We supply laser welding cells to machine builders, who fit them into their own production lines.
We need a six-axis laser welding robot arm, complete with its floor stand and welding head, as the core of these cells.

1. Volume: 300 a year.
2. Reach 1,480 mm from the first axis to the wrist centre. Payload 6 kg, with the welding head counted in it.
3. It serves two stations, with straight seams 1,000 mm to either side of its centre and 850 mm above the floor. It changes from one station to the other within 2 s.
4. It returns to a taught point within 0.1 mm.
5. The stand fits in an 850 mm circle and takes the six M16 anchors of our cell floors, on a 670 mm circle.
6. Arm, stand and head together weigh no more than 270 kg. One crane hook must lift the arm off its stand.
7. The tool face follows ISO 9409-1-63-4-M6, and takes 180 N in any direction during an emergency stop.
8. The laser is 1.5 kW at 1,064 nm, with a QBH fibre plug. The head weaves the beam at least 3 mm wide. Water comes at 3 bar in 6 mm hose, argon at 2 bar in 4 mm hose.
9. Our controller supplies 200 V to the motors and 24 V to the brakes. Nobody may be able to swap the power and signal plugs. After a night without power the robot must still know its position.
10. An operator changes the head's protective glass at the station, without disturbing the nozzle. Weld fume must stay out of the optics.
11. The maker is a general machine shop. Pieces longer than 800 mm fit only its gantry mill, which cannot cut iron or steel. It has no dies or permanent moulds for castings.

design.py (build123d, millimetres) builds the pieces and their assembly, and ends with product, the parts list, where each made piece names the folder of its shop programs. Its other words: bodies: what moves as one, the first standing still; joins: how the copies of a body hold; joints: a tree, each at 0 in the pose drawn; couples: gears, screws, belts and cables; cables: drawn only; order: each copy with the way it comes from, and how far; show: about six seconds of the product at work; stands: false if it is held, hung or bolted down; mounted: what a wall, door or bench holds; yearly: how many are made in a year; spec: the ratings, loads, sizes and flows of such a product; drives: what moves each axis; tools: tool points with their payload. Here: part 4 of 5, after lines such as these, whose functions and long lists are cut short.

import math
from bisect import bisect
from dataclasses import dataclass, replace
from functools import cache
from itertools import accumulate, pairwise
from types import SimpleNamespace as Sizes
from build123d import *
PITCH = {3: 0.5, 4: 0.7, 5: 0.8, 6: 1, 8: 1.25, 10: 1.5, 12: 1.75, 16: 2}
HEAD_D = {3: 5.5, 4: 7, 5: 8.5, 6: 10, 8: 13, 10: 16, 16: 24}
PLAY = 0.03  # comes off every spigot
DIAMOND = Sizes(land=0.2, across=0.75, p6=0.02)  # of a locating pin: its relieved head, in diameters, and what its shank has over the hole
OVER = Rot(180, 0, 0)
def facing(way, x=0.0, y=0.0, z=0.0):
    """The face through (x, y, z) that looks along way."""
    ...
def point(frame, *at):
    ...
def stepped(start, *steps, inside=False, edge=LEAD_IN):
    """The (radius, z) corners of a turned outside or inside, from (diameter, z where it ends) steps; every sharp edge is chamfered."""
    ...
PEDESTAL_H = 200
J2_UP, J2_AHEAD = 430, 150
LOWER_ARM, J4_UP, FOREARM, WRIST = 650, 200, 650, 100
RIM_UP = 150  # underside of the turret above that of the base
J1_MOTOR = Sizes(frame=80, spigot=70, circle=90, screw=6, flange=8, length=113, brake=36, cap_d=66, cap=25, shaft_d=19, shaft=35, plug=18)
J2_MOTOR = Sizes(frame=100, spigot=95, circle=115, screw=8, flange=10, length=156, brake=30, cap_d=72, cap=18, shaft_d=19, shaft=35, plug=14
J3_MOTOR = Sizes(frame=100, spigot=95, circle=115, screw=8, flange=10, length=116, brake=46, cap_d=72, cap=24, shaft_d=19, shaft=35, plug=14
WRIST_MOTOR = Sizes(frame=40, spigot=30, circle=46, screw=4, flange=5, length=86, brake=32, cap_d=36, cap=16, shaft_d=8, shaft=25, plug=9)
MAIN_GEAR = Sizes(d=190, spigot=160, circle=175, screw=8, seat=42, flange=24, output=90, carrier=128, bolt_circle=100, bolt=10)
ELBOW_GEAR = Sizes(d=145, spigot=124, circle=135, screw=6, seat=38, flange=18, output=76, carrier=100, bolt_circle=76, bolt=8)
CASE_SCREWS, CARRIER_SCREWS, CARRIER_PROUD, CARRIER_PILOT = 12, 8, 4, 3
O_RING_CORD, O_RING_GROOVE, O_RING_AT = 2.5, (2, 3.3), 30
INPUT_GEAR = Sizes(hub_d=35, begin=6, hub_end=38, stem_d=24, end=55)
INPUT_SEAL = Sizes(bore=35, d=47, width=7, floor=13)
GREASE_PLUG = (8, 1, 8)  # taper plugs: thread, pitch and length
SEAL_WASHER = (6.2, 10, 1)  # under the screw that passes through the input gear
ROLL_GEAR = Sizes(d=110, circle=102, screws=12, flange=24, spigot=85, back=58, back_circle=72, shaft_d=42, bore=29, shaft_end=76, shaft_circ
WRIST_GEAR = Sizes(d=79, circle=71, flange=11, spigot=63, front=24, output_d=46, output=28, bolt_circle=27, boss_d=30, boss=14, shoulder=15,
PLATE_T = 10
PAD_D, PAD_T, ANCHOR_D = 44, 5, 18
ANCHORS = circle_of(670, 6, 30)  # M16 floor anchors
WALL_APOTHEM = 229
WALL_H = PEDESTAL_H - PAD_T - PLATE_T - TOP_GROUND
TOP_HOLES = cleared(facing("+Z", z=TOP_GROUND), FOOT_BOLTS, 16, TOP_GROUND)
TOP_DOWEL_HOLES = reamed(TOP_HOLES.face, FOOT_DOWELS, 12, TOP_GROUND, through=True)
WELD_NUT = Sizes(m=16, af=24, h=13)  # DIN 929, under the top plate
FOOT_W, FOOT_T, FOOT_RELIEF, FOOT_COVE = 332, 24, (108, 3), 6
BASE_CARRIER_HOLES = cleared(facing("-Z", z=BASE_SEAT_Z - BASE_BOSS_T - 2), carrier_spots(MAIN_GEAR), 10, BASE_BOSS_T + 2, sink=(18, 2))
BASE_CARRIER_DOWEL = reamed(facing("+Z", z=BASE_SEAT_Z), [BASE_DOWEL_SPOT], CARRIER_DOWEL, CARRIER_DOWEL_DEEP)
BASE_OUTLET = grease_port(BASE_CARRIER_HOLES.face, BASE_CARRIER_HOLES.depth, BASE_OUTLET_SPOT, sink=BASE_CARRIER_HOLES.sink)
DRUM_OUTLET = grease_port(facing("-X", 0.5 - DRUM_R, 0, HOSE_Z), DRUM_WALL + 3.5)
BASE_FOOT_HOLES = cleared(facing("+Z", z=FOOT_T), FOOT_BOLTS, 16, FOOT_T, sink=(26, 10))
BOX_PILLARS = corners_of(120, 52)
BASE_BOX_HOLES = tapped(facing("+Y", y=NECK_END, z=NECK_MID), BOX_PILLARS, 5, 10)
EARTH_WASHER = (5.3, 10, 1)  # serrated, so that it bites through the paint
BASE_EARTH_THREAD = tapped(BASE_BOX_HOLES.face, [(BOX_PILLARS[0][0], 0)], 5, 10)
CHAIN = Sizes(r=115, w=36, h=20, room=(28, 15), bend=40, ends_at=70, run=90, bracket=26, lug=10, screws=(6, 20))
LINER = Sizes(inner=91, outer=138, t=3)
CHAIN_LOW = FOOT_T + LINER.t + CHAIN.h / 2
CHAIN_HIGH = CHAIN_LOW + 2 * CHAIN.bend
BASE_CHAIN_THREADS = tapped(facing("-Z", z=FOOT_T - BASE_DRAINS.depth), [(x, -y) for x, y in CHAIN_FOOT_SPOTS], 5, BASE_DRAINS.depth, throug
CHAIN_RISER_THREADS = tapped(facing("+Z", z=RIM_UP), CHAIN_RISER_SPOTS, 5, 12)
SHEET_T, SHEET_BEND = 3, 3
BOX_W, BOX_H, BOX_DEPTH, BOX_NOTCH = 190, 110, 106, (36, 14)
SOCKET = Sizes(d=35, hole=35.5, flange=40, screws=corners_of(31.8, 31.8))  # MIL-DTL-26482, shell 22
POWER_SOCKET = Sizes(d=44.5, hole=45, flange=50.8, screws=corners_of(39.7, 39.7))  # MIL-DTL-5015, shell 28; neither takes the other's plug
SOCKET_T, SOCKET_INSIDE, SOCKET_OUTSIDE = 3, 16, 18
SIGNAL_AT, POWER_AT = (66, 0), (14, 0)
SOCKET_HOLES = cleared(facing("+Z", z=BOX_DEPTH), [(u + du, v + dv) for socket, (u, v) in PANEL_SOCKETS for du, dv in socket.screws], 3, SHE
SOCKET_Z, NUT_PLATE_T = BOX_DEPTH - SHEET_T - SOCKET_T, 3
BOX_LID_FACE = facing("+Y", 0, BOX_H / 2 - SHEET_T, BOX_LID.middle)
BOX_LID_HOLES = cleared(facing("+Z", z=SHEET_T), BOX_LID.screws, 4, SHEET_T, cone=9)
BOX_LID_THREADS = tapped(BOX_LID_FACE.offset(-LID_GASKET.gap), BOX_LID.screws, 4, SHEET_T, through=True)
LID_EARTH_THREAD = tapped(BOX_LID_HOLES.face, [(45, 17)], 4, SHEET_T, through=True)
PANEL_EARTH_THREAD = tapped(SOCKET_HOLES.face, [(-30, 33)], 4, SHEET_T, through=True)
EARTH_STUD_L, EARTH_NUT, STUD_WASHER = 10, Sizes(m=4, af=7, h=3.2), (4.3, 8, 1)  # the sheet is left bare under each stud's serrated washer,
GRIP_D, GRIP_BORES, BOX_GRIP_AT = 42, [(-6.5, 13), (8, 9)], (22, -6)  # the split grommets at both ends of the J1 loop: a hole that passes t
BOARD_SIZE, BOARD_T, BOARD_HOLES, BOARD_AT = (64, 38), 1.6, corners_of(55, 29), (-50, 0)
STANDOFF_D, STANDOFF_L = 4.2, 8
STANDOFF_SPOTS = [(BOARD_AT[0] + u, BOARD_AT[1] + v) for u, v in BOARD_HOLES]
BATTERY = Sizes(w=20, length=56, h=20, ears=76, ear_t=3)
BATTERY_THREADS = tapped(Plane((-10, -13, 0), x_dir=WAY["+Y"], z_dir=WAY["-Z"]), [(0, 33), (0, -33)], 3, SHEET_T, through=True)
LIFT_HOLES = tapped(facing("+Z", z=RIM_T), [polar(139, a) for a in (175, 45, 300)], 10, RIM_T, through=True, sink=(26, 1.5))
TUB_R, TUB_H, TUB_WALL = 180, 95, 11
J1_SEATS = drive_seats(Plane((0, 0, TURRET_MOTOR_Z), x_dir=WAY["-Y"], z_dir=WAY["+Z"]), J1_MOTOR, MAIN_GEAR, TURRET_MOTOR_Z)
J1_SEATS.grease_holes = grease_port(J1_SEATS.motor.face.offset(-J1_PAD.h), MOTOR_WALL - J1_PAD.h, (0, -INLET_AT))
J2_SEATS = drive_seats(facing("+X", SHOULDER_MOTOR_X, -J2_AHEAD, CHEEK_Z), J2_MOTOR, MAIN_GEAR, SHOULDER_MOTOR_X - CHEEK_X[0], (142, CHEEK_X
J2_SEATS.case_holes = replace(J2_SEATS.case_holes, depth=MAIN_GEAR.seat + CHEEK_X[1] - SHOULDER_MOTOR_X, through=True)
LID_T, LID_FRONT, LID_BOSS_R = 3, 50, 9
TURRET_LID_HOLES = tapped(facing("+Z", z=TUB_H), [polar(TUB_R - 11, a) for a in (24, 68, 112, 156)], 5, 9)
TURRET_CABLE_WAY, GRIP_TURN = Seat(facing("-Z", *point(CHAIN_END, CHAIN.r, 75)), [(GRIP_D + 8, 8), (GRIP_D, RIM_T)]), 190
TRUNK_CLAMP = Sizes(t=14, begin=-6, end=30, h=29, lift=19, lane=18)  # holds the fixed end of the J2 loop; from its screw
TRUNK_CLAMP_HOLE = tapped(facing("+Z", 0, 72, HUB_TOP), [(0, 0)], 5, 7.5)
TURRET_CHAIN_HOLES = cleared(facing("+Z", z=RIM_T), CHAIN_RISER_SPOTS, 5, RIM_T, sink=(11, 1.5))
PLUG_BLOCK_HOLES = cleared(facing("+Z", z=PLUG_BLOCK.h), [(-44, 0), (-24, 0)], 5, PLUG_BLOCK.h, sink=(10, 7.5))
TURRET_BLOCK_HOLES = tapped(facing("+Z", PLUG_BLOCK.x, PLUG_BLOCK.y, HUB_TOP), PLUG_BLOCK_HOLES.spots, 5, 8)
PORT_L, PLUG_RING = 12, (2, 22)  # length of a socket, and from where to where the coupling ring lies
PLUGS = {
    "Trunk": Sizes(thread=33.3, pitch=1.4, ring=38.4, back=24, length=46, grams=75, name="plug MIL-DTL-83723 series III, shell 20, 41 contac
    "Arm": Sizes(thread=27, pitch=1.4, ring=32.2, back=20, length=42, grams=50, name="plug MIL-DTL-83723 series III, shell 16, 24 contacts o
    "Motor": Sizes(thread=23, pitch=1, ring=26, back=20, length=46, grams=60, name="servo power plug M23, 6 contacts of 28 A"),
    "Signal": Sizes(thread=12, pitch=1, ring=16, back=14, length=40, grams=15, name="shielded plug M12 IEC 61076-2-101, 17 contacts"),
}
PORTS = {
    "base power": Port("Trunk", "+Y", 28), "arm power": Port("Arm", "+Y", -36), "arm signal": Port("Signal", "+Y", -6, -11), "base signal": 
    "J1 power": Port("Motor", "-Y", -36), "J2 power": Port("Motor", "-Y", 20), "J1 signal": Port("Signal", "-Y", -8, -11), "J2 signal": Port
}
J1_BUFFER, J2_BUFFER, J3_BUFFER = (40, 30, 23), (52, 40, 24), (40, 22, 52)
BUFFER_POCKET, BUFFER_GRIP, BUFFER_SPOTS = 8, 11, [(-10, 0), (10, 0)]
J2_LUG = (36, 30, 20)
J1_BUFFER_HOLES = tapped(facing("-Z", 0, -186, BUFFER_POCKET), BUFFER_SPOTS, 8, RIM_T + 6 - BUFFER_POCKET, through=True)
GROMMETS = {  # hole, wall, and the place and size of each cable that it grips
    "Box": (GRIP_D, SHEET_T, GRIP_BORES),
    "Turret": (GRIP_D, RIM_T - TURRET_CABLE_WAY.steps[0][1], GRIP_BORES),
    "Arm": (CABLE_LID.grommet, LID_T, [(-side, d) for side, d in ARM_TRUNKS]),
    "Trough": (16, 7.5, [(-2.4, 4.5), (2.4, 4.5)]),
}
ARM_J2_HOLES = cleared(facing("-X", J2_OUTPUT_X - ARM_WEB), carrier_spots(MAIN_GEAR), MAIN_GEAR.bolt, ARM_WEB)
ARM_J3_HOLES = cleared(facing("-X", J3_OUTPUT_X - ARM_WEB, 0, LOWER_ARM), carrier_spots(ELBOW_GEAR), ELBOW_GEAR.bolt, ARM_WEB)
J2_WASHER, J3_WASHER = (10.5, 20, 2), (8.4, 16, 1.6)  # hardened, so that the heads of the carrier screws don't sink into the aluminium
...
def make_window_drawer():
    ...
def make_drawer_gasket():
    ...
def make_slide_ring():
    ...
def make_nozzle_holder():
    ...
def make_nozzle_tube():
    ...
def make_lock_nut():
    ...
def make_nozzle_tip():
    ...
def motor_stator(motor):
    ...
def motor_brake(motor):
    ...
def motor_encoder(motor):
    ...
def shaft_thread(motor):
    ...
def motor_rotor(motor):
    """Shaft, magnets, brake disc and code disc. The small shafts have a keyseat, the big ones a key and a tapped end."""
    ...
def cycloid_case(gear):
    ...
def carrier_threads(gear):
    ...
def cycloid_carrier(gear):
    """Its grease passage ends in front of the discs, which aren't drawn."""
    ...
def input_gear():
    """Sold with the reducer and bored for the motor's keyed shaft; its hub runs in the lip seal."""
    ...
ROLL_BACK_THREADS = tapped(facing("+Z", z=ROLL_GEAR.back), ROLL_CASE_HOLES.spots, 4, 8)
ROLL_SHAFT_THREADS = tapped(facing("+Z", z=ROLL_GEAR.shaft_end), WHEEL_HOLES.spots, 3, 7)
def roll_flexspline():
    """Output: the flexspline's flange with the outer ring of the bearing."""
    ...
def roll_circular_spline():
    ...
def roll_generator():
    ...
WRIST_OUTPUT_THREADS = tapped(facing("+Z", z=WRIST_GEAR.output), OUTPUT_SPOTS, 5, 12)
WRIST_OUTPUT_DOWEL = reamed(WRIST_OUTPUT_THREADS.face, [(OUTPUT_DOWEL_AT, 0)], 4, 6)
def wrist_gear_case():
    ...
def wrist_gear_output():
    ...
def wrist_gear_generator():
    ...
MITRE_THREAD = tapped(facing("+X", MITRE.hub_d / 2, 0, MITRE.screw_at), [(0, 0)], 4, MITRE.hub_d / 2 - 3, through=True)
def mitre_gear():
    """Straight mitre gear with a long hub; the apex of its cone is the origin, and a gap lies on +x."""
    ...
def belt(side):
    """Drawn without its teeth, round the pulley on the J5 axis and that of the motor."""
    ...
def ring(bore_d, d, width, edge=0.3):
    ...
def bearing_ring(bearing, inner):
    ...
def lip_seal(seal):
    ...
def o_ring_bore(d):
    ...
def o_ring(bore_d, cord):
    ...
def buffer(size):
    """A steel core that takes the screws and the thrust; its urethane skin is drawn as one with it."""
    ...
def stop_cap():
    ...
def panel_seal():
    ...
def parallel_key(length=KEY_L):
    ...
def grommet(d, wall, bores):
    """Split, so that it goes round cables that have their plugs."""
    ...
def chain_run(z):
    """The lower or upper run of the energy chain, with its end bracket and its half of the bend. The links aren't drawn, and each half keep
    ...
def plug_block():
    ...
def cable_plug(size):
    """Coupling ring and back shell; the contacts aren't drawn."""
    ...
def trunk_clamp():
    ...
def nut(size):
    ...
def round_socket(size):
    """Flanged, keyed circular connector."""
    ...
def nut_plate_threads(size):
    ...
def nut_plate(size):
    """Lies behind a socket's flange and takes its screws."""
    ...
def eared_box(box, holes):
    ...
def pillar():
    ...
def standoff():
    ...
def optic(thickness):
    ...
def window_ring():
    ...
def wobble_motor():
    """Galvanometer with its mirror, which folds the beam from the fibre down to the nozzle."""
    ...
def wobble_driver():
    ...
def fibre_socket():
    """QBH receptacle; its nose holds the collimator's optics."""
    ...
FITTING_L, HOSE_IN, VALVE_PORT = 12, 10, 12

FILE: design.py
GAS_FITTING, WATER_FITTING, GREASE_FITTING = Sizes(m=5, pitch=0.8, thread=4, hose=4), Sizes(m=6, pitch=1, thread=5, hose=6), Sizes(m=8, pitch=1, thread=7, hose=6)


def push_in(size):
    inside = stepped(-size.thread, (size.m / 2, FITTING_L - HOSE_IN), (size.hose, FITTING_L), inside=True, edge=0)
    return lathed(stepped(-size.thread, (size.m, 0), (size.hose + 5, FITTING_L)), inside)


def gas_valve():
    """Elbow throttle that swivels on its screw: a push-in port to one side, a knob to the other."""
    size, out = GAS_FITTING, facing("+Y", z=GAS_Y - HOLDER_FLAT)
    with BuildPart() as part:
        turned(solid_of(stepped(-size.thread, (size.m, 0), (9, GAS_Y - HOLDER_FLAT))))
        turned(solid_of(stepped(-VALVE_PORT, (10, 7), (4, 14), (9, 20))), out)
        rod(size.m / 2, -size.thread, out.origin.Z, mode=Mode.SUBTRACT)
        rod(size.hose, -VALVE_PORT, HOSE_IN - VALVE_PORT, out, Mode.SUBTRACT)
        rod(3, -VALVE_PORT, 2, out, Mode.SUBTRACT)
    return part.part


# ---------------------------------------------------------------- bought: screws and pins

SCREW_HEADS = {  # diameter and height of the head, and its key, by thread
    "ISO4762": lambda m: (HEAD_D[m], m, {3: 2.5, 4: 3, 5: 4, 6: 5, 8: 6, 10: 8}[m]),
    "ISO7380": lambda m: (1.9 * m, 0.55 * m, {3: 2, 4: 2.5, 5: 3, 6: 4}[m]),
    "ISO10642": lambda m: (2.24 * m, 0.62 * m, {4: 2.5}[m]),
    "DIN7984": lambda m: (HEAD_D[m], 9, 12),
    "ISO4026": lambda m: (m, 0, m / 2),
    "DIN906": lambda m: (m, 0, m / 2),
}


def diamond_pin(d, length):
    """Half of it is pressed in. Its head bears on two lands, along y, and so clocks a piece without fighting the pilot that centres it."""
    half = [(DIAMOND.land * d / 2, -d / 2), (DIAMOND.across * d / 2, 0), (DIAMOND.land * d / 2, d / 2)]
    with BuildPart() as part:
        add(lathed(stepped(0, (d + DIAMOND.p6, length / 2), (d - PLAY, length), edge=0.1 * d)))
        with BuildSketch(Plane.XY.offset(length / 2)):
            Circle(d)
            Polygon(*half, *((-x, -y) for x, y in half), align=None, mode=Mode.SUBTRACT)
        extrude(amount=length / 2, mode=Mode.SUBTRACT)
    return part.part


def shouldered_pin(d, length):
    """Its shank is pressed in up to the shoulder. Its head centres a piece, whose blind hole keeps it captive."""
    return lathed(stepped(0, (CENTRE_PIN.shank_d + CENTRE_PIN.p6, length - CENTRE_PIN.head), (d - CENTRE_PIN.g6, length), edge=0.1 * d))


@cache
def fastener(standard, m, length):
    if standard == "diamond":
        return diamond_pin(m, length)
    if standard == "shouldered":
        return shouldered_pin(m, length)
    if standard == "ISO2338":
        return lathed(stepped(0, (m, length), edge=0.1 * m))
    d, height, key = SCREW_HEADS[standard](m)
    top = 0 if standard == "ISO10642" else height
    tip = min(0.12 * m, 0.6)
    head = {
        "ISO7380": [(m / 2, 0), (d / 2, 0), (d / 2, 0.15 * height), (0.42 * d, 0.55 * height), (0.22 * d, height)],
        "ISO10642": [(m / 2, -height), (d / 2, 0)],
    }.get(standard, [(m / 2, 0), (d / 2, 0), (d / 2, 0.9 * height), (0.45 * d, height)] if height else [(m / 2, 0)])
    with BuildPart() as part:
        turned([(0, -length), (m / 2 - tip, -length), (m / 2, tip - length), *head, (0, top)])
        with BuildSketch(Plane.XY.offset(top)):
            RegularPolygon(key / 2, 6, major_radius=False)
        extrude(amount=-0.55 * (height or m), mode=Mode.SUBTRACT)
    return part.part


# ---------------------------------------------------------------- where everything stands

BASE = Pos(0, 0, PEDESTAL_H)
TURRET = BASE * Pos(0, 0, RIM_UP)
ARM = BASE * Pos(0, -J2_AHEAD, J2_UP)
ELBOW = ARM * Pos(0, 0, LOWER_ARM)
CENTRE = ELBOW * Pos(0, -FOREARM, J4_UP)
TOOL = CENTRE * facing("-Y").location
HEAD = CENTRE * Pos(0, *MIRROR_AT) * Rot(-BEAM_TILT, 0, 0)

DECK = Pos(0, 0, PAD_T + PLATE_T)
TOP = DECK * Pos(0, 0, WALL_H)
BOX = BASE * BASE_BOX_HOLES.face.location
BOARD = BOX * Pos(*BOARD_AT, BOX_DEPTH - STANDOFF_L) * OVER
POD_LID = ELBOW * POD_HOLES.face.location
LID = BOX * BOX_LID_FACE.location
SOCKETS, POWER_INLET = [BOX * Pos(*SIGNAL_AT, SOCKET_Z), POD_LID * Pos(0, 0, SHEET_T) * Rot(0, 0, 45)], BOX * Pos(*POWER_AT, SOCKET_Z)
EARTH_STUDS = [frame * holes.behind()[0] for frame, holes in ((LID, LID_EARTH_THREAD), (BOX, PANEL_EARTH_THREAD), (POD_LID, POD_EARTH_THREAD))]
CABLE_LIDS = [ARM * holes.face.location for holes in CABLE_LID_HOLES]
POD_GRIP = ELBOW * facing("+Y", POD.x - POD_ANCHOR.grip, POD.y + POD_ANCHOR.back - SHEET_T, POD.z).location
GREASE_FITTINGS = [BASE * BASE_OUTLET.heads()[0], BASE * DRUM_OUTLET.behind()[0]]

J1_DRIVE = TURRET * J1_SEATS.motor_holes.face.location
J2_DRIVE = TURRET * J2_SEATS.motor_holes.face.location
J3_DRIVE = ELBOW * J3_SEATS.motor_holes.face.location * Rot(0, 0, 180)

ROLL = ELBOW * facing("+Y", 0, ROLL_OUTPUT_Y, J4_UP).location
GEAR_COVER = ELBOW * GEAR_FACE.offset(GEAR_GASKET_T).location
COWL = GEAR_COVER * Pos(0, 0, COVER_T)
J4_DRIVE = COWL * Pos(*PINION_AT)
J4_INPUT = ROLL * Rot(0, 0, PINION_ANGLE)
J4_ROTOR = J4_DRIVE * Rot(0, 0, PINION_ANGLE + 180 / PINION_TEETH)
WHEEL = J4_INPUT * Pos(0, 0, ROLL_GEAR.shaft_end - WHEEL_PILOT)
PINION = J4_ROTOR * Pos(0, 0, -WRIST_MOTOR.shaft - PINION_GAP)

PLATES = [CENTRE * SIDES[side].location * Pos(*on_side(side, [(motor_y(side), MOTOR_Z)])[0], SEAT_X) for side in ("right", "left")]
J5_DRIVE, J6_DRIVE = (plate * Rot(0, 180, 0) for plate in PLATES)
WRIST_ROTORS = [J4_ROTOR, J5_DRIVE, J6_DRIVE]
J5_UNIT, J6_UNIT = CENTRE * facing("+X", -SEAT_X).location, TOOL * Pos(0, 0, J6_AT)
CROSS = CENTRE * SIDES["left"].location
J6_INPUT = TOOL * Rot(0, 0, 180 / MITRE.teeth)
GENERATORS = [J5_UNIT, J6_INPUT * Pos(0, 0, J6_AT)]
KEYS = [*(CROSS * Pos(0, 0, z) for z in CROSS_KEYS), *(place * Pos(0, 0, -WRIST_GEAR.key_at) for place in GENERATORS)]
LARGE_PULLEY = J5_UNIT * Pos(0, 0, SEAT_X - PULLEY_X) * OVER
SMALL_PULLEYS = [*(drive * Pos(0, 0, SEAT_X - CROSS_END) for drive in (J5_DRIVE, J6_DRIVE)), CROSS * Pos(0, 0, PULLEY_X)]
BELT_X = PULLEY_X + PULLEY_W / 2
SHAFT_BEARINGS = [CROSS * Pos(0, 0, z) for z in (MITRE.back, BOSS_END - SHAFT_BEARING.width)]

NOZZLE = HEAD * OVER
COLLIMATOR = HEAD * FIBRE_BORE.face.location
FOCUS, FIBRE_END = HEAD * FOCUS_CELL.seat.face.location, COLLIMATOR * COLLIMATOR_CELL.seat.face.location
WINDOW_DRAWER = HEAD * Pos(0, 0, DRAWER_TOP - DRAWER.t / 2)
CUP_FLOOR = WINDOW_DRAWER * DRAWER_CUP.face.offset(-CUP_DEEP).location
WINDOW_SEATS = [CUP_FLOOR * OVER, FIBRE_END * Pos(0, 0, -FIBRE_SOCKET.nose), FOCUS * Pos(0, 0, LENS_T - FOCUS_DEEP) * OVER]
HEAD_RING_FACES = [HEAD * MIRROR_ROOM.face.location, COLLIMATOR * Pos(0, 0, -COLLIMATOR_SPIGOT[1])]
WATER_FITTINGS = [HEAD * place for place in WATER_PORTS.places()]
VALVE = NOZZLE * HOLDER_GAS_PORT.face.location
TURRET_GRIP = TURRET * Pos(TURRET_CABLE_WAY.face.origin) * Pos(0, 0, TURRET_CABLE_WAY.steps[0][1]) * Rot(0, 0, GRIP_TURN)
BLOCK = TURRET * TURRET_BLOCK_HOLES.face.location
PLUG_PLACES = {name: [BLOCK * port.face.location for port in PORTS.values() if port.plug == name] for name in PLUGS}
BUSHES = [ELBOW * POD_OUTLET.places(-14)[0], COWL * COWL_INLET.places(-22)[0]]


@dataclass
class Fasteners:
    """The screws or pins of one joint: their size, the body that carries them, and their places in frame."""

    standard: str
    d: int
    length: int
    body: str
    frame: Location
    places: list

    @property
    def name(self):
        return f"{self.standard} {'' if self.standard == 'ISO2338' else 'M'}{self.d}x{self.length}"


def cap_screws(*words):
    return Fasteners("ISO4762", *words)


def button_screws(*words):
    return Fasteners("ISO7380", *words)


def dowels(*words):
    return Fasteners("ISO2338", *words)


def diamond_pins(body, frame, *patterns):
    """Each stands on the floor of its hole, with its lands square to the line from the pilot."""
    places = [place * Rot(0, 0, math.degrees(math.atan2(v, u))) for holes in patterns for place, (u, v) in zip(holes.places(-holes.depth), holes.spots)]
    return Fasteners("diamond", patterns[0].d, 2 * patterns[0].depth, body, frame, places)


def output_pin(body, unit):
    """The diamond pin of a wrist reducer; its head points into the output and stays off the floor of the hole."""
    places = [place * OVER for place in WRIST_OUTPUT_DOWEL.places(OUTPUT_DOWEL_L / 2)]
    return Fasteners("diamond", WRIST_OUTPUT_DOWEL.d, OUTPUT_DOWEL_L, body, unit, places)


def dowel_pair(joint, d, length, body, frame, places):
    """A round pin that centres, and a diamond pin that clocks."""
    centre, other = places
    u, v, _ = point(other.inverse() * centre)
    clocking = other * Rot(0, 0, math.degrees(math.atan2(v, u)))
    return {f"{joint} dowel": dowels(d, length, body, frame, [centre]), f"{joint} diamond pin": Fasteners("diamond", d, length, body, frame, [clocking])}


def plugs(body, frame, *ports):
    return Fasteners("DIN906", GREASE_PLUG[0], GREASE_PLUG[2], body, frame, [place for port in ports for place in port.places()])


def set_screw(length, body, frame, thread):
    """It holds the hub along its shaft, by bearing on the key."""
    return Fasteners("ISO4026", thread.d, length, body, frame, [facing("+X", KEY_TOP + length, 0, thread.face.origin.Z).location])


def drive_screws(joint, body, frame, drive, seats, motor, gear, case_length):
    return {
        f"{joint} case screw": cap_screws(gear.screw, case_length, body, frame, seats.case_holes.places(gear.flange)),
        f"{joint} motor screw": cap_screws(motor.screw, 2 * motor.flange, body, frame, seats.motor_holes.places(motor.flange)),
        f"{joint} grease plug": plugs(body, frame, seats.grease_holes),
        f"{joint} input screw": cap_screws(6, 30, f"{joint} rotor", drive, [Pos(0, 0, -INPUT_GEAR.end - SEAL_WASHER[2]) * OVER]),
    }

def belt_screws(joint, side, plate, pulley_at):
    return {
        f"{joint} motor screw": cap_screws(4, 10, "forearm", plate, MOTOR_PLATE_THREADS.behind(WRIST_MOTOR.flange)),
        f"{joint} plate screw": cap_screws(4, 12, "forearm", CENTRE, PLATE_HOLES[side].places(MOTOR_PLATE.t)),
        f"{joint} motor set screw": set_screw(4, f"{joint} rotor", pulley_at, pulley_thread(SMALL_TEETH)),
        f"{side.title()} cover screw": cap_screws(4, 14, "forearm", CENTRE, SIDE_HOLES[side].heads()),
    }


# Cap screws are 12.9. Every screw is set with medium threadlocker, which isn't listed among the joins
FASTENERS = {
    **dowel_pair("Foot", 12, 20, "frame", TOP, TOP_DOWEL_HOLES.places(-10)),
    "Foot bolt": Fasteners("DIN7984", 16, 40, "frame", BASE, BASE_FOOT_HOLES.heads()),
    "J1 carrier screw": cap_screws(10, 35, "frame", BASE, BASE_CARRIER_HOLES.heads()),
    "J1 carrier dowel": diamond_pins("frame", BASE, BASE_CARRIER_DOWEL),
    "J1 outlet plug": plugs("frame", BASE, DRUM_OUTLET),
    "Battery screw": cap_screws(3, 6, "frame", LID, BATTERY_THREADS.places(BATTERY.ear_t)),
    "Board screw": cap_screws(3, 6, "frame", BOARD, [Pos(u, v, BOARD_T) for u, v in BOARD_HOLES]),
    "Socket screw": cap_screws(3, 10, "frame", BOX, SOCKET_HOLES.heads()),
    "Panel screw": button_screws(5, 10, "frame", BOX, [Pos(u, v, BOX_DEPTH) for u, v in BOX_PILLARS]),
    "Box lid screw": Fasteners("ISO10642", 4, 10, "frame", LID, BOX_LID_HOLES.places()),
    "Earth screw": cap_screws(4, EARTH_STUD_L, "frame", LID, LID_EARTH_THREAD.places()),
    "Panel earth screw": cap_screws(4, EARTH_STUD_L, "frame", BOX, PANEL_EARTH_THREAD.places()),
    "Base earth screw": cap_screws(5, 12, "frame", BASE, BASE_EARTH_THREAD.places(SHEET_T + EARTH_WASHER[2])),
    **drive_screws("J1", "turret", TURRET, J1_DRIVE, J1_SEATS, J1_MOTOR, MAIN_GEAR, 40),
    **drive_screws("J2", "turret", TURRET, J2_DRIVE, J2_SEATS, J2_MOTOR, MAIN_GEAR, 40),
    **drive_screws("J3", "elbow", ELBOW, J3_DRIVE, J3_SEATS, J3_MOTOR, ELBOW_GEAR, 30),
    "J1 buffer screw": cap_screws(8, 20, "turret", TURRET, J1_BUFFER_HOLES.places(BUFFER_GRIP)),
    "Plug block screw": cap_screws(5, 40, "turret", BLOCK, PLUG_BLOCK_HOLES.heads()),
    "Chain foot screw": cap_screws(5, 35, "frame", BASE, BASE_CHAIN_THREADS.behind(LINER.t + CHAIN.h)),
    "Chain riser screw": cap_screws(5, 25, "turret", TURRET, TURRET_CHAIN_HOLES.heads()),
    "Lift hole screw": Fasteners("ISO4026", 10, 10, "turret", TURRET, LIFT_HOLES.heads()),
    "Trunk clamp screw": cap_screws(5, 35, "turret", TURRET, TRUNK_CLAMP_HOLE.places(TRUNK_CLAMP.h)),
    "Turret lid screw": button_screws(5, 10, "turret", TURRET, TURRET_LID_HOLES.places(LID_T)),
    "J2 carrier screw": cap_screws(10, 30, "lower arm", ARM, ARM_J2_HOLES.places(J2_WASHER[2])),
    "J3 carrier screw": cap_screws(8, 30, "lower arm", ARM, ARM_J3_HOLES.places(J3_WASHER[2])),
    "Arm carrier dowel": diamond_pins("lower arm", ARM, *ARM_CARRIER_DOWELS),
    "Arm outlet plug": plugs("lower arm", ARM, *ARM_OUTLETS),
    "Arm earth screw": cap_screws(5, 8, "lower arm", ARM, ARM_EARTH_THREAD.places(EARTH_WASHER[2])),
    "Arm buffer screw": cap_screws(8, 25, "lower arm", ARM, J3_BUFFER_HOLES.places(BUFFER_GRIP)),
    "J2 buffer screw": button_screws(6, 14, "lower arm", ARM, J2_BUFFER_HOLE.places(J2_BUFFER[2] - J2_LUG[2])),
    "Arm lid screw": button_screws(4, 10, "lower arm", ARM, [place for holes in (HUB_LID_HOLES, TOP_LID_HOLES, *CABLE_LID_HOLES) for place in holes.places(LID_T)]),
    "Pod lid screw": button_screws(4, 10, "elbow", ELBOW, POD_HOLES.places(SHEET_T)),
    "Pod socket screw": cap_screws(3, 6, "elbow", POD_LID, POD_SOCKET_THREADS.places(SOCKET_T)),
    "Pod earth screw": cap_screws(4, EARTH_STUD_L, "elbow", POD_LID, POD_EARTH_THREAD.places()),
    "J4 case screw": cap_screws(4, 16, "elbow", ELBOW, ROLL_CASE_HOLES.heads()),
    "J4 output screw": cap_screws(4, 30, "forearm", CENTRE, FOREARM_ROLL_HOLES.places(ROLL_GEAR.flange)),
    "J4 output dowel": diamond_pins("forearm", CENTRE, FOREARM_DOWEL_HOLE),
    "Tube dowel": dowels(4, 10, "forearm", ROLL, TUBE_DOWEL_HOLE.places(-TUBE_DOWEL_HOLE.depth)),
    "J4 grease plug": plugs("elbow", ELBOW, *GEAR_CASE_PORTS),
    "Wheel screw": cap_screws(3, 12, "J4 input", WHEEL, WHEEL_HOLES.heads()),
    "Pinion set screw": set_screw(4, "J4 rotor", PINION, PINION_THREAD),
    "J4 motor screw": cap_screws(4, 12, "elbow", GEAR_COVER, COVER_MOTOR_HOLES.places(WRIST_MOTOR.flange)),
    **dowel_pair("Gear cover", 4, 12, "elbow", ELBOW, GEAR_CASE_DOWELS.places(-7)),
    "Gear cover screw": cap_screws(4, 12, "elbow", GEAR_COVER, COVER_HOLES.heads()),
    "Cowl screw": cap_screws(4, 25, "elbow", COWL, COWL_HOLES.heads()),
    **belt_screws("J5", "right", PLATES[0], SMALL_PULLEYS[0]),
    **belt_screws("J6", "left", PLATES[1], SMALL_PULLEYS[1]),
    "J5 case screw": cap_screws(4, 18, "forearm", CENTRE, NOSE_HOLES["right"].places(WRIST_GEAR.flange)),
    "Trunnion screw": cap_screws(4, 12, "forearm", CROSS, TRUNNION_HOLES.heads()),
    "J5 input set screw": set_screw(8, "J5 input", LARGE_PULLEY, pulley_thread(LARGE_TEETH)),
    "Cross pulley set screw": set_screw(4, "cross shaft", SMALL_PULLEYS[2], pulley_thread(SMALL_TEETH)),
    "Cross mitre set screw": set_screw(4, "cross shaft", CROSS, MITRE_THREAD),
    "J6 mitre set screw": set_screw(4, "J6 input", J6_INPUT, MITRE_THREAD),
    "J5 output screw": cap_screws(5, 16, "wrist", CENTRE, WRIST_J5_HOLES.behind()),
    "J5 output dowel": output_pin("wrist", J5_UNIT),
    "J5 centre dowel": Fasteners("shouldered", CENTRE_PIN.d, WRIST_WEB + CENTRE_PIN.head, "wrist", CENTRE, WRIST_J5_CENTRE.places(-WRIST_WEB)),
    "Wrist grease plug": plugs("wrist", CENTRE, *WRIST_PORTS),
    "Cap screw": cap_screws(4, 20, "wrist", TOOL, CAP_HOLES.heads()),
    "J6 output screw": cap_screws(5, 16, "flange", TOOL, FLANGE_OUTPUT_HOLES.heads()),
    "J6 output dowel": output_pin("flange", J6_UNIT),
    "Flange dowel": diamond_pins("flange", TOOL, FLANGE_DOWEL_HOLE),
    "Stem screw": cap_screws(6, 12, "flange", TOOL, STEM_FLANGE_HOLES.heads()),
    "Stem dowel": diamond_pins("flange", TOOL, STEM_END_DOWEL),
    "Spacer screw": cap_screws(6, 20, "flange", TOOL, SPACER_HOLES.heads()),
    "Spacer dowel": diamond_pins("flange", TOOL, SPACER_END_DOWEL),
    "Bracket screw": cap_screws(5, 25, "flange", TOOL, BRACKET_HOLES.heads()),
    "Cheek screw": cap_screws(5, 20, "flange", TOOL, [place for holes in CHEEK_HOLES for place in holes.heads()]),
    **dowel_pair("Cheek", 5, 24, "flange", TOOL, [place * OVER for place in CHEEK_DOWEL_HOLES.places()]),
    "Saddle screw": cap_screws(5, 20, "flange", TOOL, SLIDE_HOLES.heads()),
    **dowel_pair("Saddle", 4, 12, "flange", HEAD, SADDLE_DOWEL_HOLES.places(-6)),
    "Collimator screw": cap_screws(3, 30, "flange", COLLIMATOR, COLLIMATOR_HOLES.heads()),
    "Wobble screw": cap_screws(4, 16, "flange", HEAD, WOBBLE_THREADS.places(WOBBLE_GRIP) + DRIVER_THREADS.places(WOBBLE_GRIP)),
    "Head lid screw": button_screws(3, 8, "flange", HEAD, HEAD_LID_THREADS.places(HEAD_LID_T)),
    "Socket lock screw": Fasteners("ISO4026", 3, 8, "flange", COLLIMATOR, SOCKET_LOCK_THREADS.places((LENS_BORE - PLAY - COLLIMATOR_W) / 2 + 8)),
    "Water plug": plugs("flange", HEAD, WATER_PLUG_PORT),
    "Drawer screw": cap_screws(3, 10, "flange", WINDOW_DRAWER, DRAWER_HOLES.heads()),
    "Holder screw": cap_screws(3, 10, "flange", NOZZLE, HOLDER_HOLES.heads()),
}


def fitted(name):
    group = FASTENERS[name]
    return [group.frame * place * fastener(group.standard, group.d, group.length) for place in group.places]


if __name__ == "__main__":
    pad, wall, gusset, cable_lid, plate = make_floor_pad(), make_pedestal_wall(), make_gusset(), make_cable_lid(), make_motor_plate()
    small_pulley = make_small_pulley()
    main_drives, wrist_drives, wrist_units = (J1_DRIVE, J2_DRIVE), (J4_DRIVE, J5_DRIVE, J6_DRIVE), (J5_UNIT, J6_UNIT)
    main_case, main_carrier = cycloid_case(MAIN_GEAR), cycloid_carrier(MAIN_GEAR)
    stator, brake, encoder, rotor = (part(WRIST_MOTOR) for part in (motor_stator, motor_brake, motor_encoder, motor_rotor))
    assembly = Compound(children=[
        *[Pos(x, y) * pad for x, y in ANCHORS],  # Floor pad
        Pos(0, 0, PAD_T) * make_floor_plate(),  # Floor plate-1
        *[DECK * Rot(0, 0, angle) * facing("+X", WALL_APOTHEM - PLATE_T).location * wall for angle in range(0, 360, 60)],  # Pedestal wall
        *[DECK * Rot(0, 0, angle) * Pos(WALL_APOTHEM, PLATE_T / 2) * Rot(90, 0, 0) * gusset for angle in range(0, 360, 60)],  # Gusset
        TOP * make_top_plate(),  # Top plate-1
        *[TOP * place * nut(WELD_NUT) for place in TOP_HOLES.behind()],  # Weld nut
        BASE * make_base(),  # Base-1
        BASE * Pos(0, 0, FOOT_T) * make_well_liner(),  # Well liner-1
        BASE * chain_run(CHAIN_LOW),  # Chain lower run-1
        BASE * chain_run(CHAIN_HIGH),  # Chain upper run-1
        *[place * push_in(GREASE_FITTING) for place in GREASE_FITTINGS],  # Grease fitting
        BOX * make_connector_box(),  # Connector box-1
        BOX * make_connector_panel(),  # Connector panel-1
        BOX * panel_seal(),  # Panel seal-1
        *[place * ring(*EARTH_WASHER, 0) for place in (BASE * BASE_EARTH_THREAD.places(SHEET_T)[0], ARM * ARM_EARTH_THREAD.face.location)],  # Earth washer
        LID * make_box_lid(),  # Box lid-1
        BOX * BOX_LID_THREADS.face.location * make_lid_gasket(),  # Lid gasket-1
        *[place * ring(*STUD_WASHER, 0) for place in EARTH_STUDS],  # Stud washer
        *[place * Pos(0, 0, STUD_WASHER[2]) * nut(EARTH_NUT) for place in EARTH_STUDS],  # Earth nut
        BOX * Pos(*BOX_GRIP_AT) * grommet(*GROMMETS["Box"]),  # Box grommet-1
        *[BOX * Pos(u, v, SHEET_T) * pillar() for u, v in BOX_PILLARS],  # Pillar
        *[BOX * Pos(u, v, BOX_DEPTH) * OVER * standoff() for u, v in STANDOFF_SPOTS],  # Standoff
        BOARD * make_battery_board(),  # Battery board-1
        LID * BATTERY_THREADS.face.location * eared_box(BATTERY, BATTERY_THREADS),  # Battery-1
        *[place * round_socket(SOCKET) for place in SOCKETS],  # Socket
        POWER_INLET * round_socket(POWER_SOCKET),  # Power socket-1
        SOCKETS[0] * nut_plate(SOCKET),  # Nut plate-1
        POWER_INLET * nut_plate(POWER_SOCKET),  # Power nut plate-1
        TURRET * make_turret(),  # Turret-1
        TURRET * Pos(0, 0, TUB_H) * make_turret_lid(),  # Turret lid-1
        BLOCK * plug_block(),  # Plug block-1
        *[place * cable_plug(PLUGS["Trunk"]) for place in PLUG_PLACES["Trunk"]],  # Trunk plug
        *[place * cable_plug(PLUGS["Arm"]) for place in PLUG_PLACES["Arm"]],  # Arm plug
        *[place * cable_plug(PLUGS["Motor"]) for place in PLUG_PLACES["Motor"]],  # Motor plug
        *[place * cable_plug(PLUGS["Signal"]) for place in PLUG_PLACES["Signal"]],  # Signal plug
        TURRET_GRIP * grommet(*GROMMETS["Turret"]),  # Turret grommet-1
        TURRET * TRUNK_CLAMP_HOLE.face.location * trunk_clamp(),  # Trunk clamp-1
        TURRET * J1_BUFFER_HOLES.face.location * buffer(J1_BUFFER),  # J1 buffer-1
        *[drive * main_case for drive in main_drives],  # Main reducer case
        *[drive * main_carrier for drive in main_drives],  # Main reducer carrier
        *[drive * input_gear() for drive in main_drives],  # Main input gear
        *[drive * Pos(0, 0, -O_RING_AT) * o_ring(o_ring_bore(MAIN_GEAR.spigot), O_RING_CORD) for drive in main_drives],  # Main O-ring
        *[drive * Pos(0, 0, -INPUT_SEAL.floor) * lip_seal(INPUT_SEAL) for drive in (*main_drives, J3_DRIVE)],  # Input seal
        *[drive * Pos(0, 0, -INPUT_GEAR.end) * OVER * ring(*SEAL_WASHER, 0) for drive in (*main_drives, J3_DRIVE)],  # Seal washer
        J1_DRIVE * motor_stator(J1_MOTOR),  # J1 stator-1
        J1_DRIVE * motor_rotor(J1_MOTOR),  # J1 rotor-1
        J1_DRIVE * motor_brake(J1_MOTOR),  # J1 brake-1
        J1_DRIVE * motor_encoder(J1_MOTOR),  # J1 encoder-1
        J2_DRIVE * motor_stator(J2_MOTOR),  # J2 stator-1
        J2_DRIVE * motor_rotor(J2_MOTOR),  # J2 rotor-1
        J2_DRIVE * motor_brake(J2_MOTOR),  # J2 brake-1
        J2_DRIVE * motor_encoder(J2_MOTOR),  # J2 encoder-1

        ARM * make_lower_arm(),  # Lower arm-1
        *[ARM * place * ring(*J2_WASHER, 0) for place in ARM_J2_HOLES.places()],  # J2 washer
        *[ARM * place * ring(*J3_WASHER, 0) for place in ARM_J3_HOLES.places()],  # J3 washer
        ARM * HUB_LID_HOLES.face.location * make_hub_lid(),  # Hub lid-1
        ARM * TOP_LID_HOLES.face.location * make_top_lid(),  # Top lid-1
        *[place * Rot(0, 0, angle) * cable_lid for place in CABLE_LIDS for angle in (0, 180)],  # Cable lid
        *[place * grommet(*GROMMETS["Arm"]) for place in (*CABLE_LIDS, POD_GRIP)],  # Arm grommet
        ARM * J2_BUFFER_SEAT.location * stop_cap(),  # J2 buffer-1
        ARM * J3_BUFFER_HOLES.face.location * buffer(J3_BUFFER),  # J3 buffer-1
        ELBOW * make_elbow_housing(),  # Elbow housing-1
        ELBOW * HATCH_SEAT.face.location * make_hatch_plug(),  # Hatch plug-1
        ELBOW * HATCH_SEAT.face.offset(HATCH.ring_at).location * o_ring(o_ring_bore(HATCH.well), O_RING_CORD),  # Hatch O-ring-1
        POD_LID * make_pod_lid(),  # Pod lid-1
        J3_DRIVE * cycloid_case(ELBOW_GEAR),  # Elbow reducer case-1
        J3_DRIVE * cycloid_carrier(ELBOW_GEAR),  # Elbow reducer carrier-1
        J3_DRIVE * input_gear(),  # Elbow input gear-1
        J3_DRIVE * Pos(0, 0, -O_RING_AT) * o_ring(o_ring_bore(ELBOW_GEAR.spigot), O_RING_CORD),  # Elbow O-ring-1
        J3_DRIVE * motor_stator(J3_MOTOR),  # J3 stator-1
        J3_DRIVE * motor_rotor(J3_MOTOR),  # J3 rotor-1
        J3_DRIVE * motor_brake(J3_MOTOR),  # J3 brake-1
        J3_DRIVE * motor_encoder(J3_MOTOR),  # J3 encoder-1
        ROLL * roll_circular_spline(),  # J4 circular spline-1
        ROLL * roll_flexspline(),  # J4 flexspline-1
        J4_INPUT * roll_generator(),  # J4 wave generator-1
        WHEEL * make_roll_wheel(),  # Roll wheel-1
        PINION * make_roll_pinion(),  # Roll pinion-1
        ROLL * make_cable_tube(),  # Cable tube-1
        ROLL * Pos(0, 0, COLLAR_RING_AT) * o_ring(o_ring_bore(TUBE_COLLAR[0]), O_RING_CORD),  # Collar O-ring-1
        ROLL * Pos(0, 0, -O_RING_GROOVE[0] / 2) * o_ring(TUBE_COLLAR[0], O_RING_CORD),  # Root O-ring-1
        ROLL * Pos(0, 0, ROLL_RING_AT) * o_ring(o_ring_bore(ROLL_GEAR.spigot), O_RING_CORD),  # Roll O-ring-1
        ELBOW * GEAR_FACE.location * make_gear_gasket(),  # Gear gasket-1
        GEAR_COVER * make_gear_cover(),  # Gear cover-1
        COWL * Pos(0, 0, -TUBE_SEAL.width) * lip_seal(TUBE_SEAL),  # Tube seal-1
        J4_DRIVE * Pos(0, 0, -MOTOR_SEAL.floor) * lip_seal(MOTOR_SEAL),  # Motor seal-1
        COWL * make_cowl(),  # Cowl-1
        *[place * ring(*BUSH) for place in BUSHES],  # Cable bush
        *[drive * stator for drive in wrist_drives],  # Wrist stator
        *[drive * brake for drive in wrist_drives],  # Wrist brake
        *[drive * encoder for drive in wrist_drives],  # Wrist encoder
        *[drive * rotor for drive in WRIST_ROTORS],  # Wrist rotor
        *[drive * Pos(0, 0, MOTOR_KEY_AT) * parallel_key(MOTOR_KEY_L) for drive in WRIST_ROTORS],  # Motor key
        CENTRE * make_forearm(),  # Forearm-1
        CENTRE * make_left_cover(),  # Left cover-1
        CENTRE * make_right_cover(),  # Right cover-1
        *[CENTRE * place * OVER * grommet(*GROMMETS["Trough"]) for place in FOREARM_CABLE_HOLES.places()],  # Trough grommet
        *[place * plate for place in PLATES],  # Motor plate
        *[place * small_pulley for place in SMALL_PULLEYS],  # Small pulley
        LARGE_PULLEY * make_large_pulley(),  # Large pulley-1
        CENTRE * Plane.YZ.offset(-BELT_X).location * belt("right"),  # J5 belt-1
        CENTRE * Plane.YZ.offset(BELT_X).location * belt("left"),  # J6 belt-1
        *[unit * wrist_gear_case() for unit in wrist_units],  # Wrist circular spline
        *[unit * wrist_gear_output() for unit in wrist_units],  # Wrist flexspline
        *[unit * wrist_gear_generator() for unit in GENERATORS],  # Wrist wave generator
        CROSS * make_trunnion(),  # Trunnion-1
        CROSS * make_cross_shaft(),  # Cross shaft-1
        CROSS * Pos(0, 0, SHAFT_SEAL.floor - SHAFT_SEAL.width) * lip_seal(SHAFT_SEAL),  # Shaft seal-1
        *[place * parallel_key() for place in KEYS],  # Key
        *[place * bearing_ring(SHAFT_BEARING, inner=True) for place in SHAFT_BEARINGS],  # Shaft bearing inner ring
        *[place * bearing_ring(SHAFT_BEARING, inner=False) for place in SHAFT_BEARINGS],  # Shaft bearing outer ring
        CROSS * Pos(0, 0, SUPPORT_X) * bearing_ring(SUPPORT_BEARING, inner=True),  # Support bearing inner ring-1
        CROSS * Pos(0, 0, SUPPORT_X) * bearing_ring(SUPPORT_BEARING, inner=False),  # Support bearing outer ring-1
        *[place * mitre_gear() for place in (CROSS, J6_INPUT)],  # Mitre gear
        TOOL * Pos(0, 0, MITRE.back) * ring(*MITRE_SHIM, 0),  # Mitre shim-1
        CENTRE * make_wrist_body(),  # Wrist body-1
        TOOL * make_wrist_cap(),  # Wrist cap-1
        TOOL * make_tool_flange(),  # Tool flange-1
        TOOL * make_tool_stem(),  # Tool stem-1
        TOOL * make_tool_spacer(),  # Tool spacer-1
        TOOL * make_head_bracket(),  # Head bracket-1
        TOOL * make_head_slide(),  # Head slide-1
        HEAD * make_head_body(),  # Head body-1
        HEAD * HEAD_LID_THREADS.face.location * make_head_lid(),  # Head lid-1
        COLLIMATOR * make_collimator(),  # Collimator-1
        FIBRE_END * fibre_socket(),  # Fibre socket-1
        FOCUS * Pos(0, 0, -FOCUS_DEEP) * optic(LENS_T),  # Focusing lens-1
        FIBRE_END * Pos(0, 0, -COLLIMATOR_DEEP) * optic(LENS_T),  # Collimating lens-1
        FOCUS * Pos(0, 0, LENS_T + WINDOW_ROOM - FOCUS_DEEP) * make_lens_ring(),  # Lens ring-1
        FIBRE_END * Pos(0, 0, LENS_T - COLLIMATOR_DEEP) * make_collimator_spacer(),  # Collimator spacer-1
        WINDOW_DRAWER * make_window_drawer(),  # Window drawer-1
        WINDOW_DRAWER * DRAWER_HOLES.face.offset(-DRAWER.front_t).location * OVER * make_drawer_gasket(),  # Drawer gasket-1
        CUP_FLOOR * Pos(0, 0, WINDOW_ROOM) * window_ring(),  # Window ring-1
        HEAD * Pos(0, 0, HEAD_UNDER) * make_slide_ring(),  # Slide ring-1
        HEAD * Pos(0, 0, HEAD_UNDER + SLIDE_SEAL.gap / 2) * o_ring(SLIDE_SEAL.bore, SLIDE_SEAL.cord),  # Slide O-ring-1
        *[face * Pos(0, 0, -HEAD_RING.groove[0] / 2) * o_ring(HEAD_RING.bore, HEAD_RING.cord) for face in HEAD_RING_FACES],  # Head O-ring
        HEAD * WOBBLE_FACE.offset(WOBBLE.ring_at).location * o_ring(WOBBLE_RING_BORE, HEAD_RING.cord),  # Wobble O-ring-1
        *[seat * Pos(0, 0, -WINDOW_ROOM) * optic(WINDOW_T) for seat in WINDOW_SEATS],  # Window
        *[seat * Pos(0, 0, -WINDOW_SEAL.gap / 2) * o_ring(WINDOW_SEAL.bore, WINDOW_SEAL.cord) for seat in WINDOW_SEATS],  # Window seal
        HEAD * WOBBLE_FACE.location * wobble_motor(),  # Wobble motor-1
        HEAD * DRIVER_FACE.location * wobble_driver(),  # Wobble driver-1
        *[HEAD * port.face.location * push_in(GAS_FITTING) for port in GAS_PORTS],  # Gas fitting
        *[place * push_in(WATER_FITTING) for place in WATER_FITTINGS],  # Water fitting
        VALVE * gas_valve(),  # Gas valve-1
        NOZZLE * make_nozzle_holder(),  # Nozzle holder-1
        NOZZLE * make_nozzle_tube(),  # Nozzle tube-1
        NOZZLE * make_lock_nut(),  # Lock nut-1
        NOZZLE * make_nozzle_tip(),  # Nozzle tip-1
        *fitted("Foot dowel"),  # Foot dowel
        *fitted("Foot diamond pin"),  # Foot diamond pin
        *fitted("Foot bolt"),  # Foot bolt
        *fitted("J1 carrier screw"),  # J1 carrier screw
        *fitted("J1 carrier dowel"),  # J1 carrier dowel
        *fitted("J1 outlet plug"),  # J1 outlet plug
        *fitted("Battery screw"),  # Battery screw
        *fitted("Board screw"),  # Board screw
        *fitted("Socket screw"),  # Socket screw
        *fitted("Panel screw"),  # Panel screw
        *fitted("Earth screw"),  # Earth screw
        *fitted("Panel earth screw"),  # Panel earth screw
        *fitted("Box lid screw"),  # Box lid screw
        *fitted("Base earth screw"),  # Base earth screw
        *fitted("J1 case screw"),  # J1 case screw
        *fitted("J1 motor screw"),  # J1 motor screw
        *fitted("J1 grease plug"),  # J1 grease plug
        *fitted("J1 input screw"),  # J1 input screw
        *fitted("J2 case screw"),  # J2 case screw
        *fitted("J2 motor screw"),  # J2 motor screw
        *fitted("J2 grease plug"),  # J2 grease plug
        *fitted("J2 input screw"),  # J2 input screw
        *fitted("J3 case screw"),  # J3 case screw
        *fitted("J3 motor screw"),  # J3 motor screw
        *fitted("J3 grease plug"),  # J3 grease plug
        *fitted("J3 input screw"),  # J3 input screw
        *fitted("J1 buffer screw"),  # J1 buffer screw
        *fitted("Plug block screw"),  # Plug block screw
        *fitted("Chain foot screw"),  # Chain foot screw
        *fitted("Chain riser screw"),  # Chain riser screw
        *fitted("Lift hole screw"),  # Lift hole screw
        *fitted("Trunk clamp screw"),  # Trunk clamp screw
        *fitted("Turret lid screw"),  # Turret lid screw
        *fitted("J2 carrier screw"),  # J2 carrier screw
        *fitted("J3 carrier screw"),  # J3 carrier screw
        *fitted("Arm carrier dowel"),  # Arm carrier dowel
        *fitted("Arm outlet plug"),  # Arm outlet plug
        *fitted("Arm earth screw"),  # Arm earth screw
        *fitted("Arm buffer screw"),  # Arm buffer screw
        *fitted("J2 buffer screw"),  # J2 buffer screw
        *fitted("Arm lid screw"),  # Arm lid screw
        *fitted("Pod lid screw"),  # Pod lid screw
        *fitted("Pod socket screw"),  # Pod socket screw
        *fitted("Pod earth screw"),  # Pod earth screw
        *fitted("J4 case screw"),  # J4 case screw
        *fitted("J4 output screw"),  # J4 output screw
        *fitted("J4 output dowel"),  # J4 output dowel
        *fitted("Tube dowel"),  # Tube dowel
        *fitted("J4 grease plug"),  # J4 grease plug
        *fitted("Wheel screw"),  # Wheel screw
        *fitted("Pinion set screw"),  # Pinion set screw
        *fitted("J4 motor screw"),  # J4 motor screw
        *fitted("Gear cover dowel"),  # Gear cover dowel
        *fitted("Gear cover diamond pin"),  # Gear cover diamond pin
        *fitted("Gear cover screw"),  # Gear cover screw
        *fitted("Cowl screw"),  # Cowl screw
        *fitted("J5 motor screw"),  # J5 motor screw
        *fitted("J5 plate screw"),  # J5 plate screw
        *fitted("J5 motor set screw"),  # J5 motor set screw
        *fitted("Right cover screw"),  # Right cover screw
        *fitted("J6 motor screw"),  # J6 motor screw
        *fitted("J6 plate screw"),  # J6 plate screw
        *fitted("J6 motor set screw"),  # J6 motor set screw
        *fitted("Left cover screw"),  # Left cover screw
        *fitted("J5 case screw"),  # J5 case screw
        *fitted("Trunnion screw"),  # Trunnion screw
        *fitted("J5 input set screw"),  # J5 input set screw
        *fitted("Cross pulley set screw"),  # Cross pulley set screw
        *fitted("Cross mitre set screw"),  # Cross mitre set screw
        *fitted("J6 mitre set screw"),  # J6 mitre set screw
        *fitted("J5 output screw"),  # J5 output screw
        *fitted("J5 output dowel"),  # J5 output dowel
        *fitted("J5 centre dowel"),  # J5 centre dowel
        *fitted("Wrist grease plug"),  # Wrist grease plug
        *fitted("Cap screw"),  # Cap screw
        *fitted("J6 output screw"),  # J6 output screw
        *fitted("J6 output dowel"),  # J6 output dowel
        *fitted("Flange dowel"),  # Flange dowel
        *fitted("Stem screw"),  # Stem screw
        *fitted("Stem dowel"),  # Stem dowel
        *fitted("Spacer screw"),  # Spacer screw
        *fitted("Spacer dowel"),  # Spacer dowel
        *fitted("Bracket screw"),  # Bracket screw
        *fitted("Cheek screw"),  # Cheek screw
        *fitted("Cheek dowel"),  # Cheek dowel
        *fitted("Cheek diamond pin"),  # Cheek diamond pin
        *fitted("Saddle screw"),  # Saddle screw
        *fitted("Saddle dowel"),  # Saddle dowel
        *fitted("Saddle diamond pin"),  # Saddle diamond pin
        *fitted("Collimator screw"),  # Collimator screw
        *fitted("Wobble screw"),  # Wobble screw
        *fitted("Head lid screw"),  # Head lid screw
        *fitted("Socket lock screw"),  # Socket lock screw
        *fitted("Water plug"),  # Water plug
        *fitted("Drawer screw"),  # Drawer screw
        *fitted("Holder screw"),  # Holder screw
    ])


# ---------------------------------------------------------------- the product

IRON, CAST_ALLOY, ALLOY, PLATE, SHEET, STEEL = "ductile iron", "aluminium A356", "aluminium 6061-T6", "mild steel S235", "steel DC01", "steel C45"
BLUE, GREY, PURPLE, BRIGHT = "#3350b4 paint", "#303030 paint", "#5c2f96 anodised aluminium", "aluminium"
MADE = {  # material and finish
    "Floor pad": ("stainless steel 304", "stainless steel"), "Floor plate": (PLATE, GREY), "Pedestal wall": (PLATE, GREY), "Gusset": (PLATE, GREY), "Top plate": (PLATE, GREY),
    "Base": (IRON, BLUE), "Connector box": (SHEET, BLUE), "Connector panel": (SHEET, BLUE), "Battery board": ("FR4", "green plastic"),
    "Box lid": (SHEET, BLUE), "Lid gasket": ("foam", "black rubber"), "Well liner": ("acetal (POM)", "black plastic"),
    "Turret": (IRON, BLUE), "Turret lid": (SHEET, BLUE),
    "Lower arm": (CAST_ALLOY, BLUE), "Hub lid": (SHEET, BLUE), "Top lid": (SHEET, BLUE), "Cable lid": (SHEET, BLUE),
    "Elbow housing": (CAST_ALLOY, BLUE), "Hatch plug": (ALLOY, BLUE), "Pod lid": (PLATE, BLUE), "Gear cover": (ALLOY, BLUE), "Cowl": (CAST_ALLOY, BLUE),
    "Roll wheel": (STEEL, "steel"), "Roll pinion": (STEEL, "steel"), "Cable tube": (ALLOY, BRIGHT), "Gear gasket": ("card", "card"),
    "Forearm": (CAST_ALLOY, BLUE), "Left cover": (CAST_ALLOY, BLUE), "Right cover": (CAST_ALLOY, BLUE),
    "Motor plate": (PLATE, "zinc steel"), "Small pulley": (ALLOY, BRIGHT), "Large pulley": (ALLOY, BRIGHT), "Trunnion": (STEEL, "blackened steel"), "Cross shaft": (STEEL, "steel"),
    "Wrist body": (ALLOY, BRIGHT), "Wrist cap": (ALLOY, BRIGHT), "Tool flange": (STEEL, "nickel"),
    "Tool stem": (ALLOY, BRIGHT), "Tool spacer": (ALLOY, BRIGHT), "Head bracket": (ALLOY, BRIGHT), "Head slide": (ALLOY, BRIGHT),
    "Head body": (ALLOY, PURPLE), "Head lid": (ALLOY, PURPLE), "Collimator": (ALLOY, PURPLE), "Collimator spacer": (ALLOY, BRIGHT), "Lens ring": (ALLOY, BRIGHT), "Window drawer": (ALLOY, PURPLE),
    "Drawer gasket": ("rubber EPDM", "black rubber"), "Slide ring": ("PTFE", "white plastic"),
    "Nozzle holder": (ALLOY, PURPLE), "Nozzle tube": ("copper", "copper"), "Lock nut": ("copper", "copper"), "Nozzle tip": ("copper", "copper"),
}
COPIES = {
    "Floor pad": 6, "Pedestal wall": 6, "Gusset": 6, "Weld nut": 4, "Pillar": 4, "Standoff": 4, "Cable lid": 4, "Trough grommet": 2, "Motor plate": 2, "Water fitting": 2,
    "J2 washer": CARRIER_SCREWS, "J3 washer": CARRIER_SCREWS,
    **{f"{name} plug": len(places) for name, places in PLUG_PLACES.items()},
    **{name: len(group.places) for name, group in FASTENERS.items()},
}


def copies(*names):
    """A name without a number stands for all its copies."""
    return [copy for name in names for copy in ([name] if name.split("-")[-1].isdigit() else [f"{name}-{k + 1}" for k in range(COPIES.get(name, 1))])]


def bought(name, grams, finish="steel", material="steel", *threads):
    return {"bought": name, "grams": grams, "finish": finish, "material": material, **({"threads": list(threads)} if threads else {})}


def thread(male, d, pitch, begin, end):
    return {"male": male, "d": d, "pitch": pitch, "from": [0, 0, begin], "to": [0, 0, end]}


def servo(part, rating, grams, finish, motor):
    """Stator, rotor, brake and encoder of one bought motor."""
    name = f"AC servo motor 200 V {rating} 3000 rpm (5000 peak) with 24 V brake and 17-bit absolute encoder"
    tapped_end = [] if motor is WRIST_MOTOR else shaft_thread(motor).threads()
    return {
        f"{part} stator": bought(name, round(0.55 * grams), finish),
        f"{part} rotor": bought(name, round(0.23 * grams), "steel", "steel", *tapped_end),
        f"{part} brake": bought(name, round(0.18 * grams), finish),
        f"{part} encoder": bought(name, round(0.04 * grams), finish, "aluminium"),
    }


MAIN_REDUCER = "compact cycloidal reducer, 190 across, 164:1, rated 784 N m, 1960 at start and stop, with main bearings and output seal"  # the RV-80N frame
ELBOW_REDUCER = "compact cycloidal reducer, 145 across, 149:1, rated 300 N m, 750 at start and stop, with main bearings and output seal"
ROLL_REDUCER = "hollow strain wave reducer, size 25, 50:1, with crossed roller bearing, output seal and an open input side"
WRIST_REDUCER = "sealed strain wave reducer, size 17, 50:1, with keyed input shaft and crossed roller bearing"
TAPER_THREAD = thread(True, *GREASE_PLUG[:2], 0, -GREASE_PLUG[2])
BOUGHT = {
    **servo("J1", "750 W 2.39 N m", 3300, "#1c2547 paint", J1_MOTOR),
    **servo("J2", "1500 W 4.78 N m", 6000, BLUE, J2_MOTOR),
    **servo("J3", "1000 W 3.18 N m", 4900, BLUE, J3_MOTOR),
    **servo("Wrist", "150 W 0.48 N m", 850, BLUE, WRIST_MOTOR),
    "Main reducer case": bought(MAIN_REDUCER, 3900),
    "Main reducer carrier": bought(MAIN_REDUCER, 5400, "steel", "steel", *carrier_threads(MAIN_GEAR).threads()),
    "Main input gear": bought(MAIN_REDUCER, 230),
    "Elbow reducer case": bought(ELBOW_REDUCER, 1900),
    "Elbow reducer carrier": bought(ELBOW_REDUCER, 2800, "steel", "steel", *carrier_threads(ELBOW_GEAR).threads()),
    "Elbow input gear": bought(ELBOW_REDUCER, 230),
    "J4 circular spline": bought(ROLL_REDUCER, 900, "steel", "steel", *ROLL_BACK_THREADS.threads()),
    "J4 flexspline": bought(ROLL_REDUCER, 700),
    "J4 wave generator": bought(ROLL_REDUCER, 480, "steel", "steel", *ROLL_SHAFT_THREADS.threads()),
    "Wrist circular spline": bought(WRIST_REDUCER, 450),
    "Wrist flexspline": bought(WRIST_REDUCER, 230, "steel", "steel", *WRIST_OUTPUT_THREADS.threads()),
    "Wrist wave generator": bought(WRIST_REDUCER, 90),
    "Mitre gear": bought("mitre gear, module 1, 20 teeth, 8 bore with keyway, hardened", 45, "blackened steel", "steel", *MITRE_THREAD.threads()),
    "Mitre shim": bought("shim ring DIN 988 8x14x1", 0.8),
    "Key": bought(f"parallel key DIN 6885 A 3x3x{KEY_L}", 0.7),
    "Motor key": bought(f"parallel key DIN 6885 A 3x3x{MOTOR_KEY_L}", 1.1),
    **{f"{joint} belt": bought(f"timing belt HTD {BELT_LENGTH[side]}-5M-9", 20, "black rubber", "rubber CR") for joint, side in (("J5", "right"), ("J6", "left"))},
    **{f"Shaft bearing {ring} ring": bought("ball bearing 608-2RS 8x22x7", grams) for ring, grams in (("inner", 3.5), ("outer", 9))},
    **{f"Support bearing {ring} ring": bought("ball bearing 6807-2RS 35x47x7", 14) for ring in ("inner", "outer")},
    "Input seal": bought("lip seal 35x47x7", 9, "black rubber", "rubber NBR"),
    "Tube seal": bought("lip seal 25x32x4", 3, "black rubber", "rubber NBR"),
    "Motor seal": bought("lip seal 8x14x4", 1, "black rubber", "rubber NBR"),
    "Shaft seal": bought("lip seal 8x18x5", 2, "black rubber", "rubber NBR"),
    "Collar O-ring": {"bought": f"ORING {o_ring_bore(TUBE_COLLAR[0])}x{O_RING_CORD}"},
    "Root O-ring": {"bought": f"ORING {TUBE_COLLAR[0]}x{O_RING_CORD}"},
    "Roll O-ring": {"bought": f"ORING {o_ring_bore(ROLL_GEAR.spigot)}x{O_RING_CORD}"},
    "Main O-ring": {"bought": f"ORING {o_ring_bore(MAIN_GEAR.spigot)}x{O_RING_CORD}"},
    "Elbow O-ring": {"bought": f"ORING {o_ring_bore(ELBOW_GEAR.spigot)}x{O_RING_CORD}"},
    "Hatch O-ring": {"bought": f"ORING {o_ring_bore(HATCH.well)}x{O_RING_CORD}"},
    **{f"J{k} buffer": bought("stop bumper {}x{}x{}, urethane on a steel core".format(*size), round(math.prod(size) / 200), BLUE) for k, size in ((1, J1_BUFFER), (3, J3_BUFFER))},
    "J2 buffer": bought("stop cap {}x{}x{}, urethane 95 Shore A".format(*J2_BUFFER), 33, "#3350b4 plastic", "TPU"),
    "Panel seal": bought("self-adhesive foam strip 3 x 3, EPDM", 2, "black rubber", "foam"),
    "Earth washer": bought("serrated lock washer DIN 6798 A 5.3", 0.3, "zinc steel"),
    **{f"{name} grommet": bought(f"split twin cable grommet {d} x {wall}, with strain relief", round(d * d * (wall + 4) / 1200), "black rubber", "rubber EPDM") for name, (d, wall, _) in GROMMETS.items()},
    "Cable bush": bought("cable sleeve {} x {} x {}".format(*BUSH), 1, "black rubber", "rubber EPDM"),
    "Trunk clamp": bought("split twin cable clamp for 10 and 8 mm", 11, "black plastic", "PA6"),
    "Seal washer": bought("sealing washer DIN 7603 A 6x10x1", 0.4, "copper", "copper"),
    "Window seal": {"bought": f"ORING {WINDOW_SEAL.bore}x{WINDOW_SEAL.cord}", "material": "rubber FKM"},
    "Slide O-ring": {"bought": f"ORING {SLIDE_SEAL.bore}x{SLIDE_SEAL.cord}", "material": "rubber FKM"},
    "Head O-ring": {"bought": f"ORING {HEAD_RING.bore}x{HEAD_RING.cord}", "material": "rubber FKM"},
    "Wobble O-ring": {"bought": f"ORING {WOBBLE_RING_BORE}x{HEAD_RING.cord}", "material": "rubber FKM"},
    "Window ring": bought("slotted retaining ring M22x0.75 for 20 mm optics", 0.8, "#202020 anodised aluminium", "aluminium", thread(True, WINDOW_RING.thread, WINDOW_RING.pitch, WINDOW_RING.t, 0)),
    "Weld nut": bought("hexagon weld nut DIN 929 M16", 29, "steel", "steel", thread(False, WELD_NUT.m, PITCH[16], 0, WELD_NUT.h)),
    "Earth nut": {"bought": "ISO4032 M4"},
    "J2 washer": {"bought": "ISO7089 M10"},
    "J3 washer": {"bought": "ISO7089 M8"},
    "Socket": bought("keyed circular flange socket, conductive shell size 22, 55 crimp contacts size 20, 250 V 7.5 A", 70, "nickel", "aluminium"),
    "Power socket": bought("keyed circular flange socket, conductive shell size 28, 35 crimp contacts size 16, 250 V 13 A", 110, "nickel", "aluminium"),
    "Nut plate": bought("nut plate M3 for a flange socket of shell size 22", 13, "zinc steel", "steel", *nut_plate_threads(SOCKET).threads()),
    "Power nut plate": bought("nut plate M3 for a flange socket of shell size 28", 22, "zinc steel", "steel", *nut_plate_threads(POWER_SOCKET).threads()),
    "Stud washer": bought("serrated lock washer DIN 6798 A 4.3", 0.2, "zinc steel"),
    "Plug block": bought("potted distributor block with eight keyed sockets, shells earthed, 250 V, IP67", 380, "#2a2a2a plastic", "PA6", *(port.thread() for port in PORTS.values())),
    **{f"{name} plug": bought(size.name, size.grams, "nickel", "aluminium", thread(False, size.thread, size.pitch, PLUG_RING[0], PORT_L)) for name, size in PLUGS.items()},
    **{
        f"Chain {run} run": bought(f"circular energy chain {CHAIN.room[0]} x {CHAIN.room[1]} inside, bend R{CHAIN.bend}, circle R{CHAIN.r}, self-supporting, with snap-open links and end brackets", 110, "black plastic", "PA6", *threads)
        for run, threads in (("lower", []), ("upper", CHAIN_RISER_THREADS.threads()))
    },
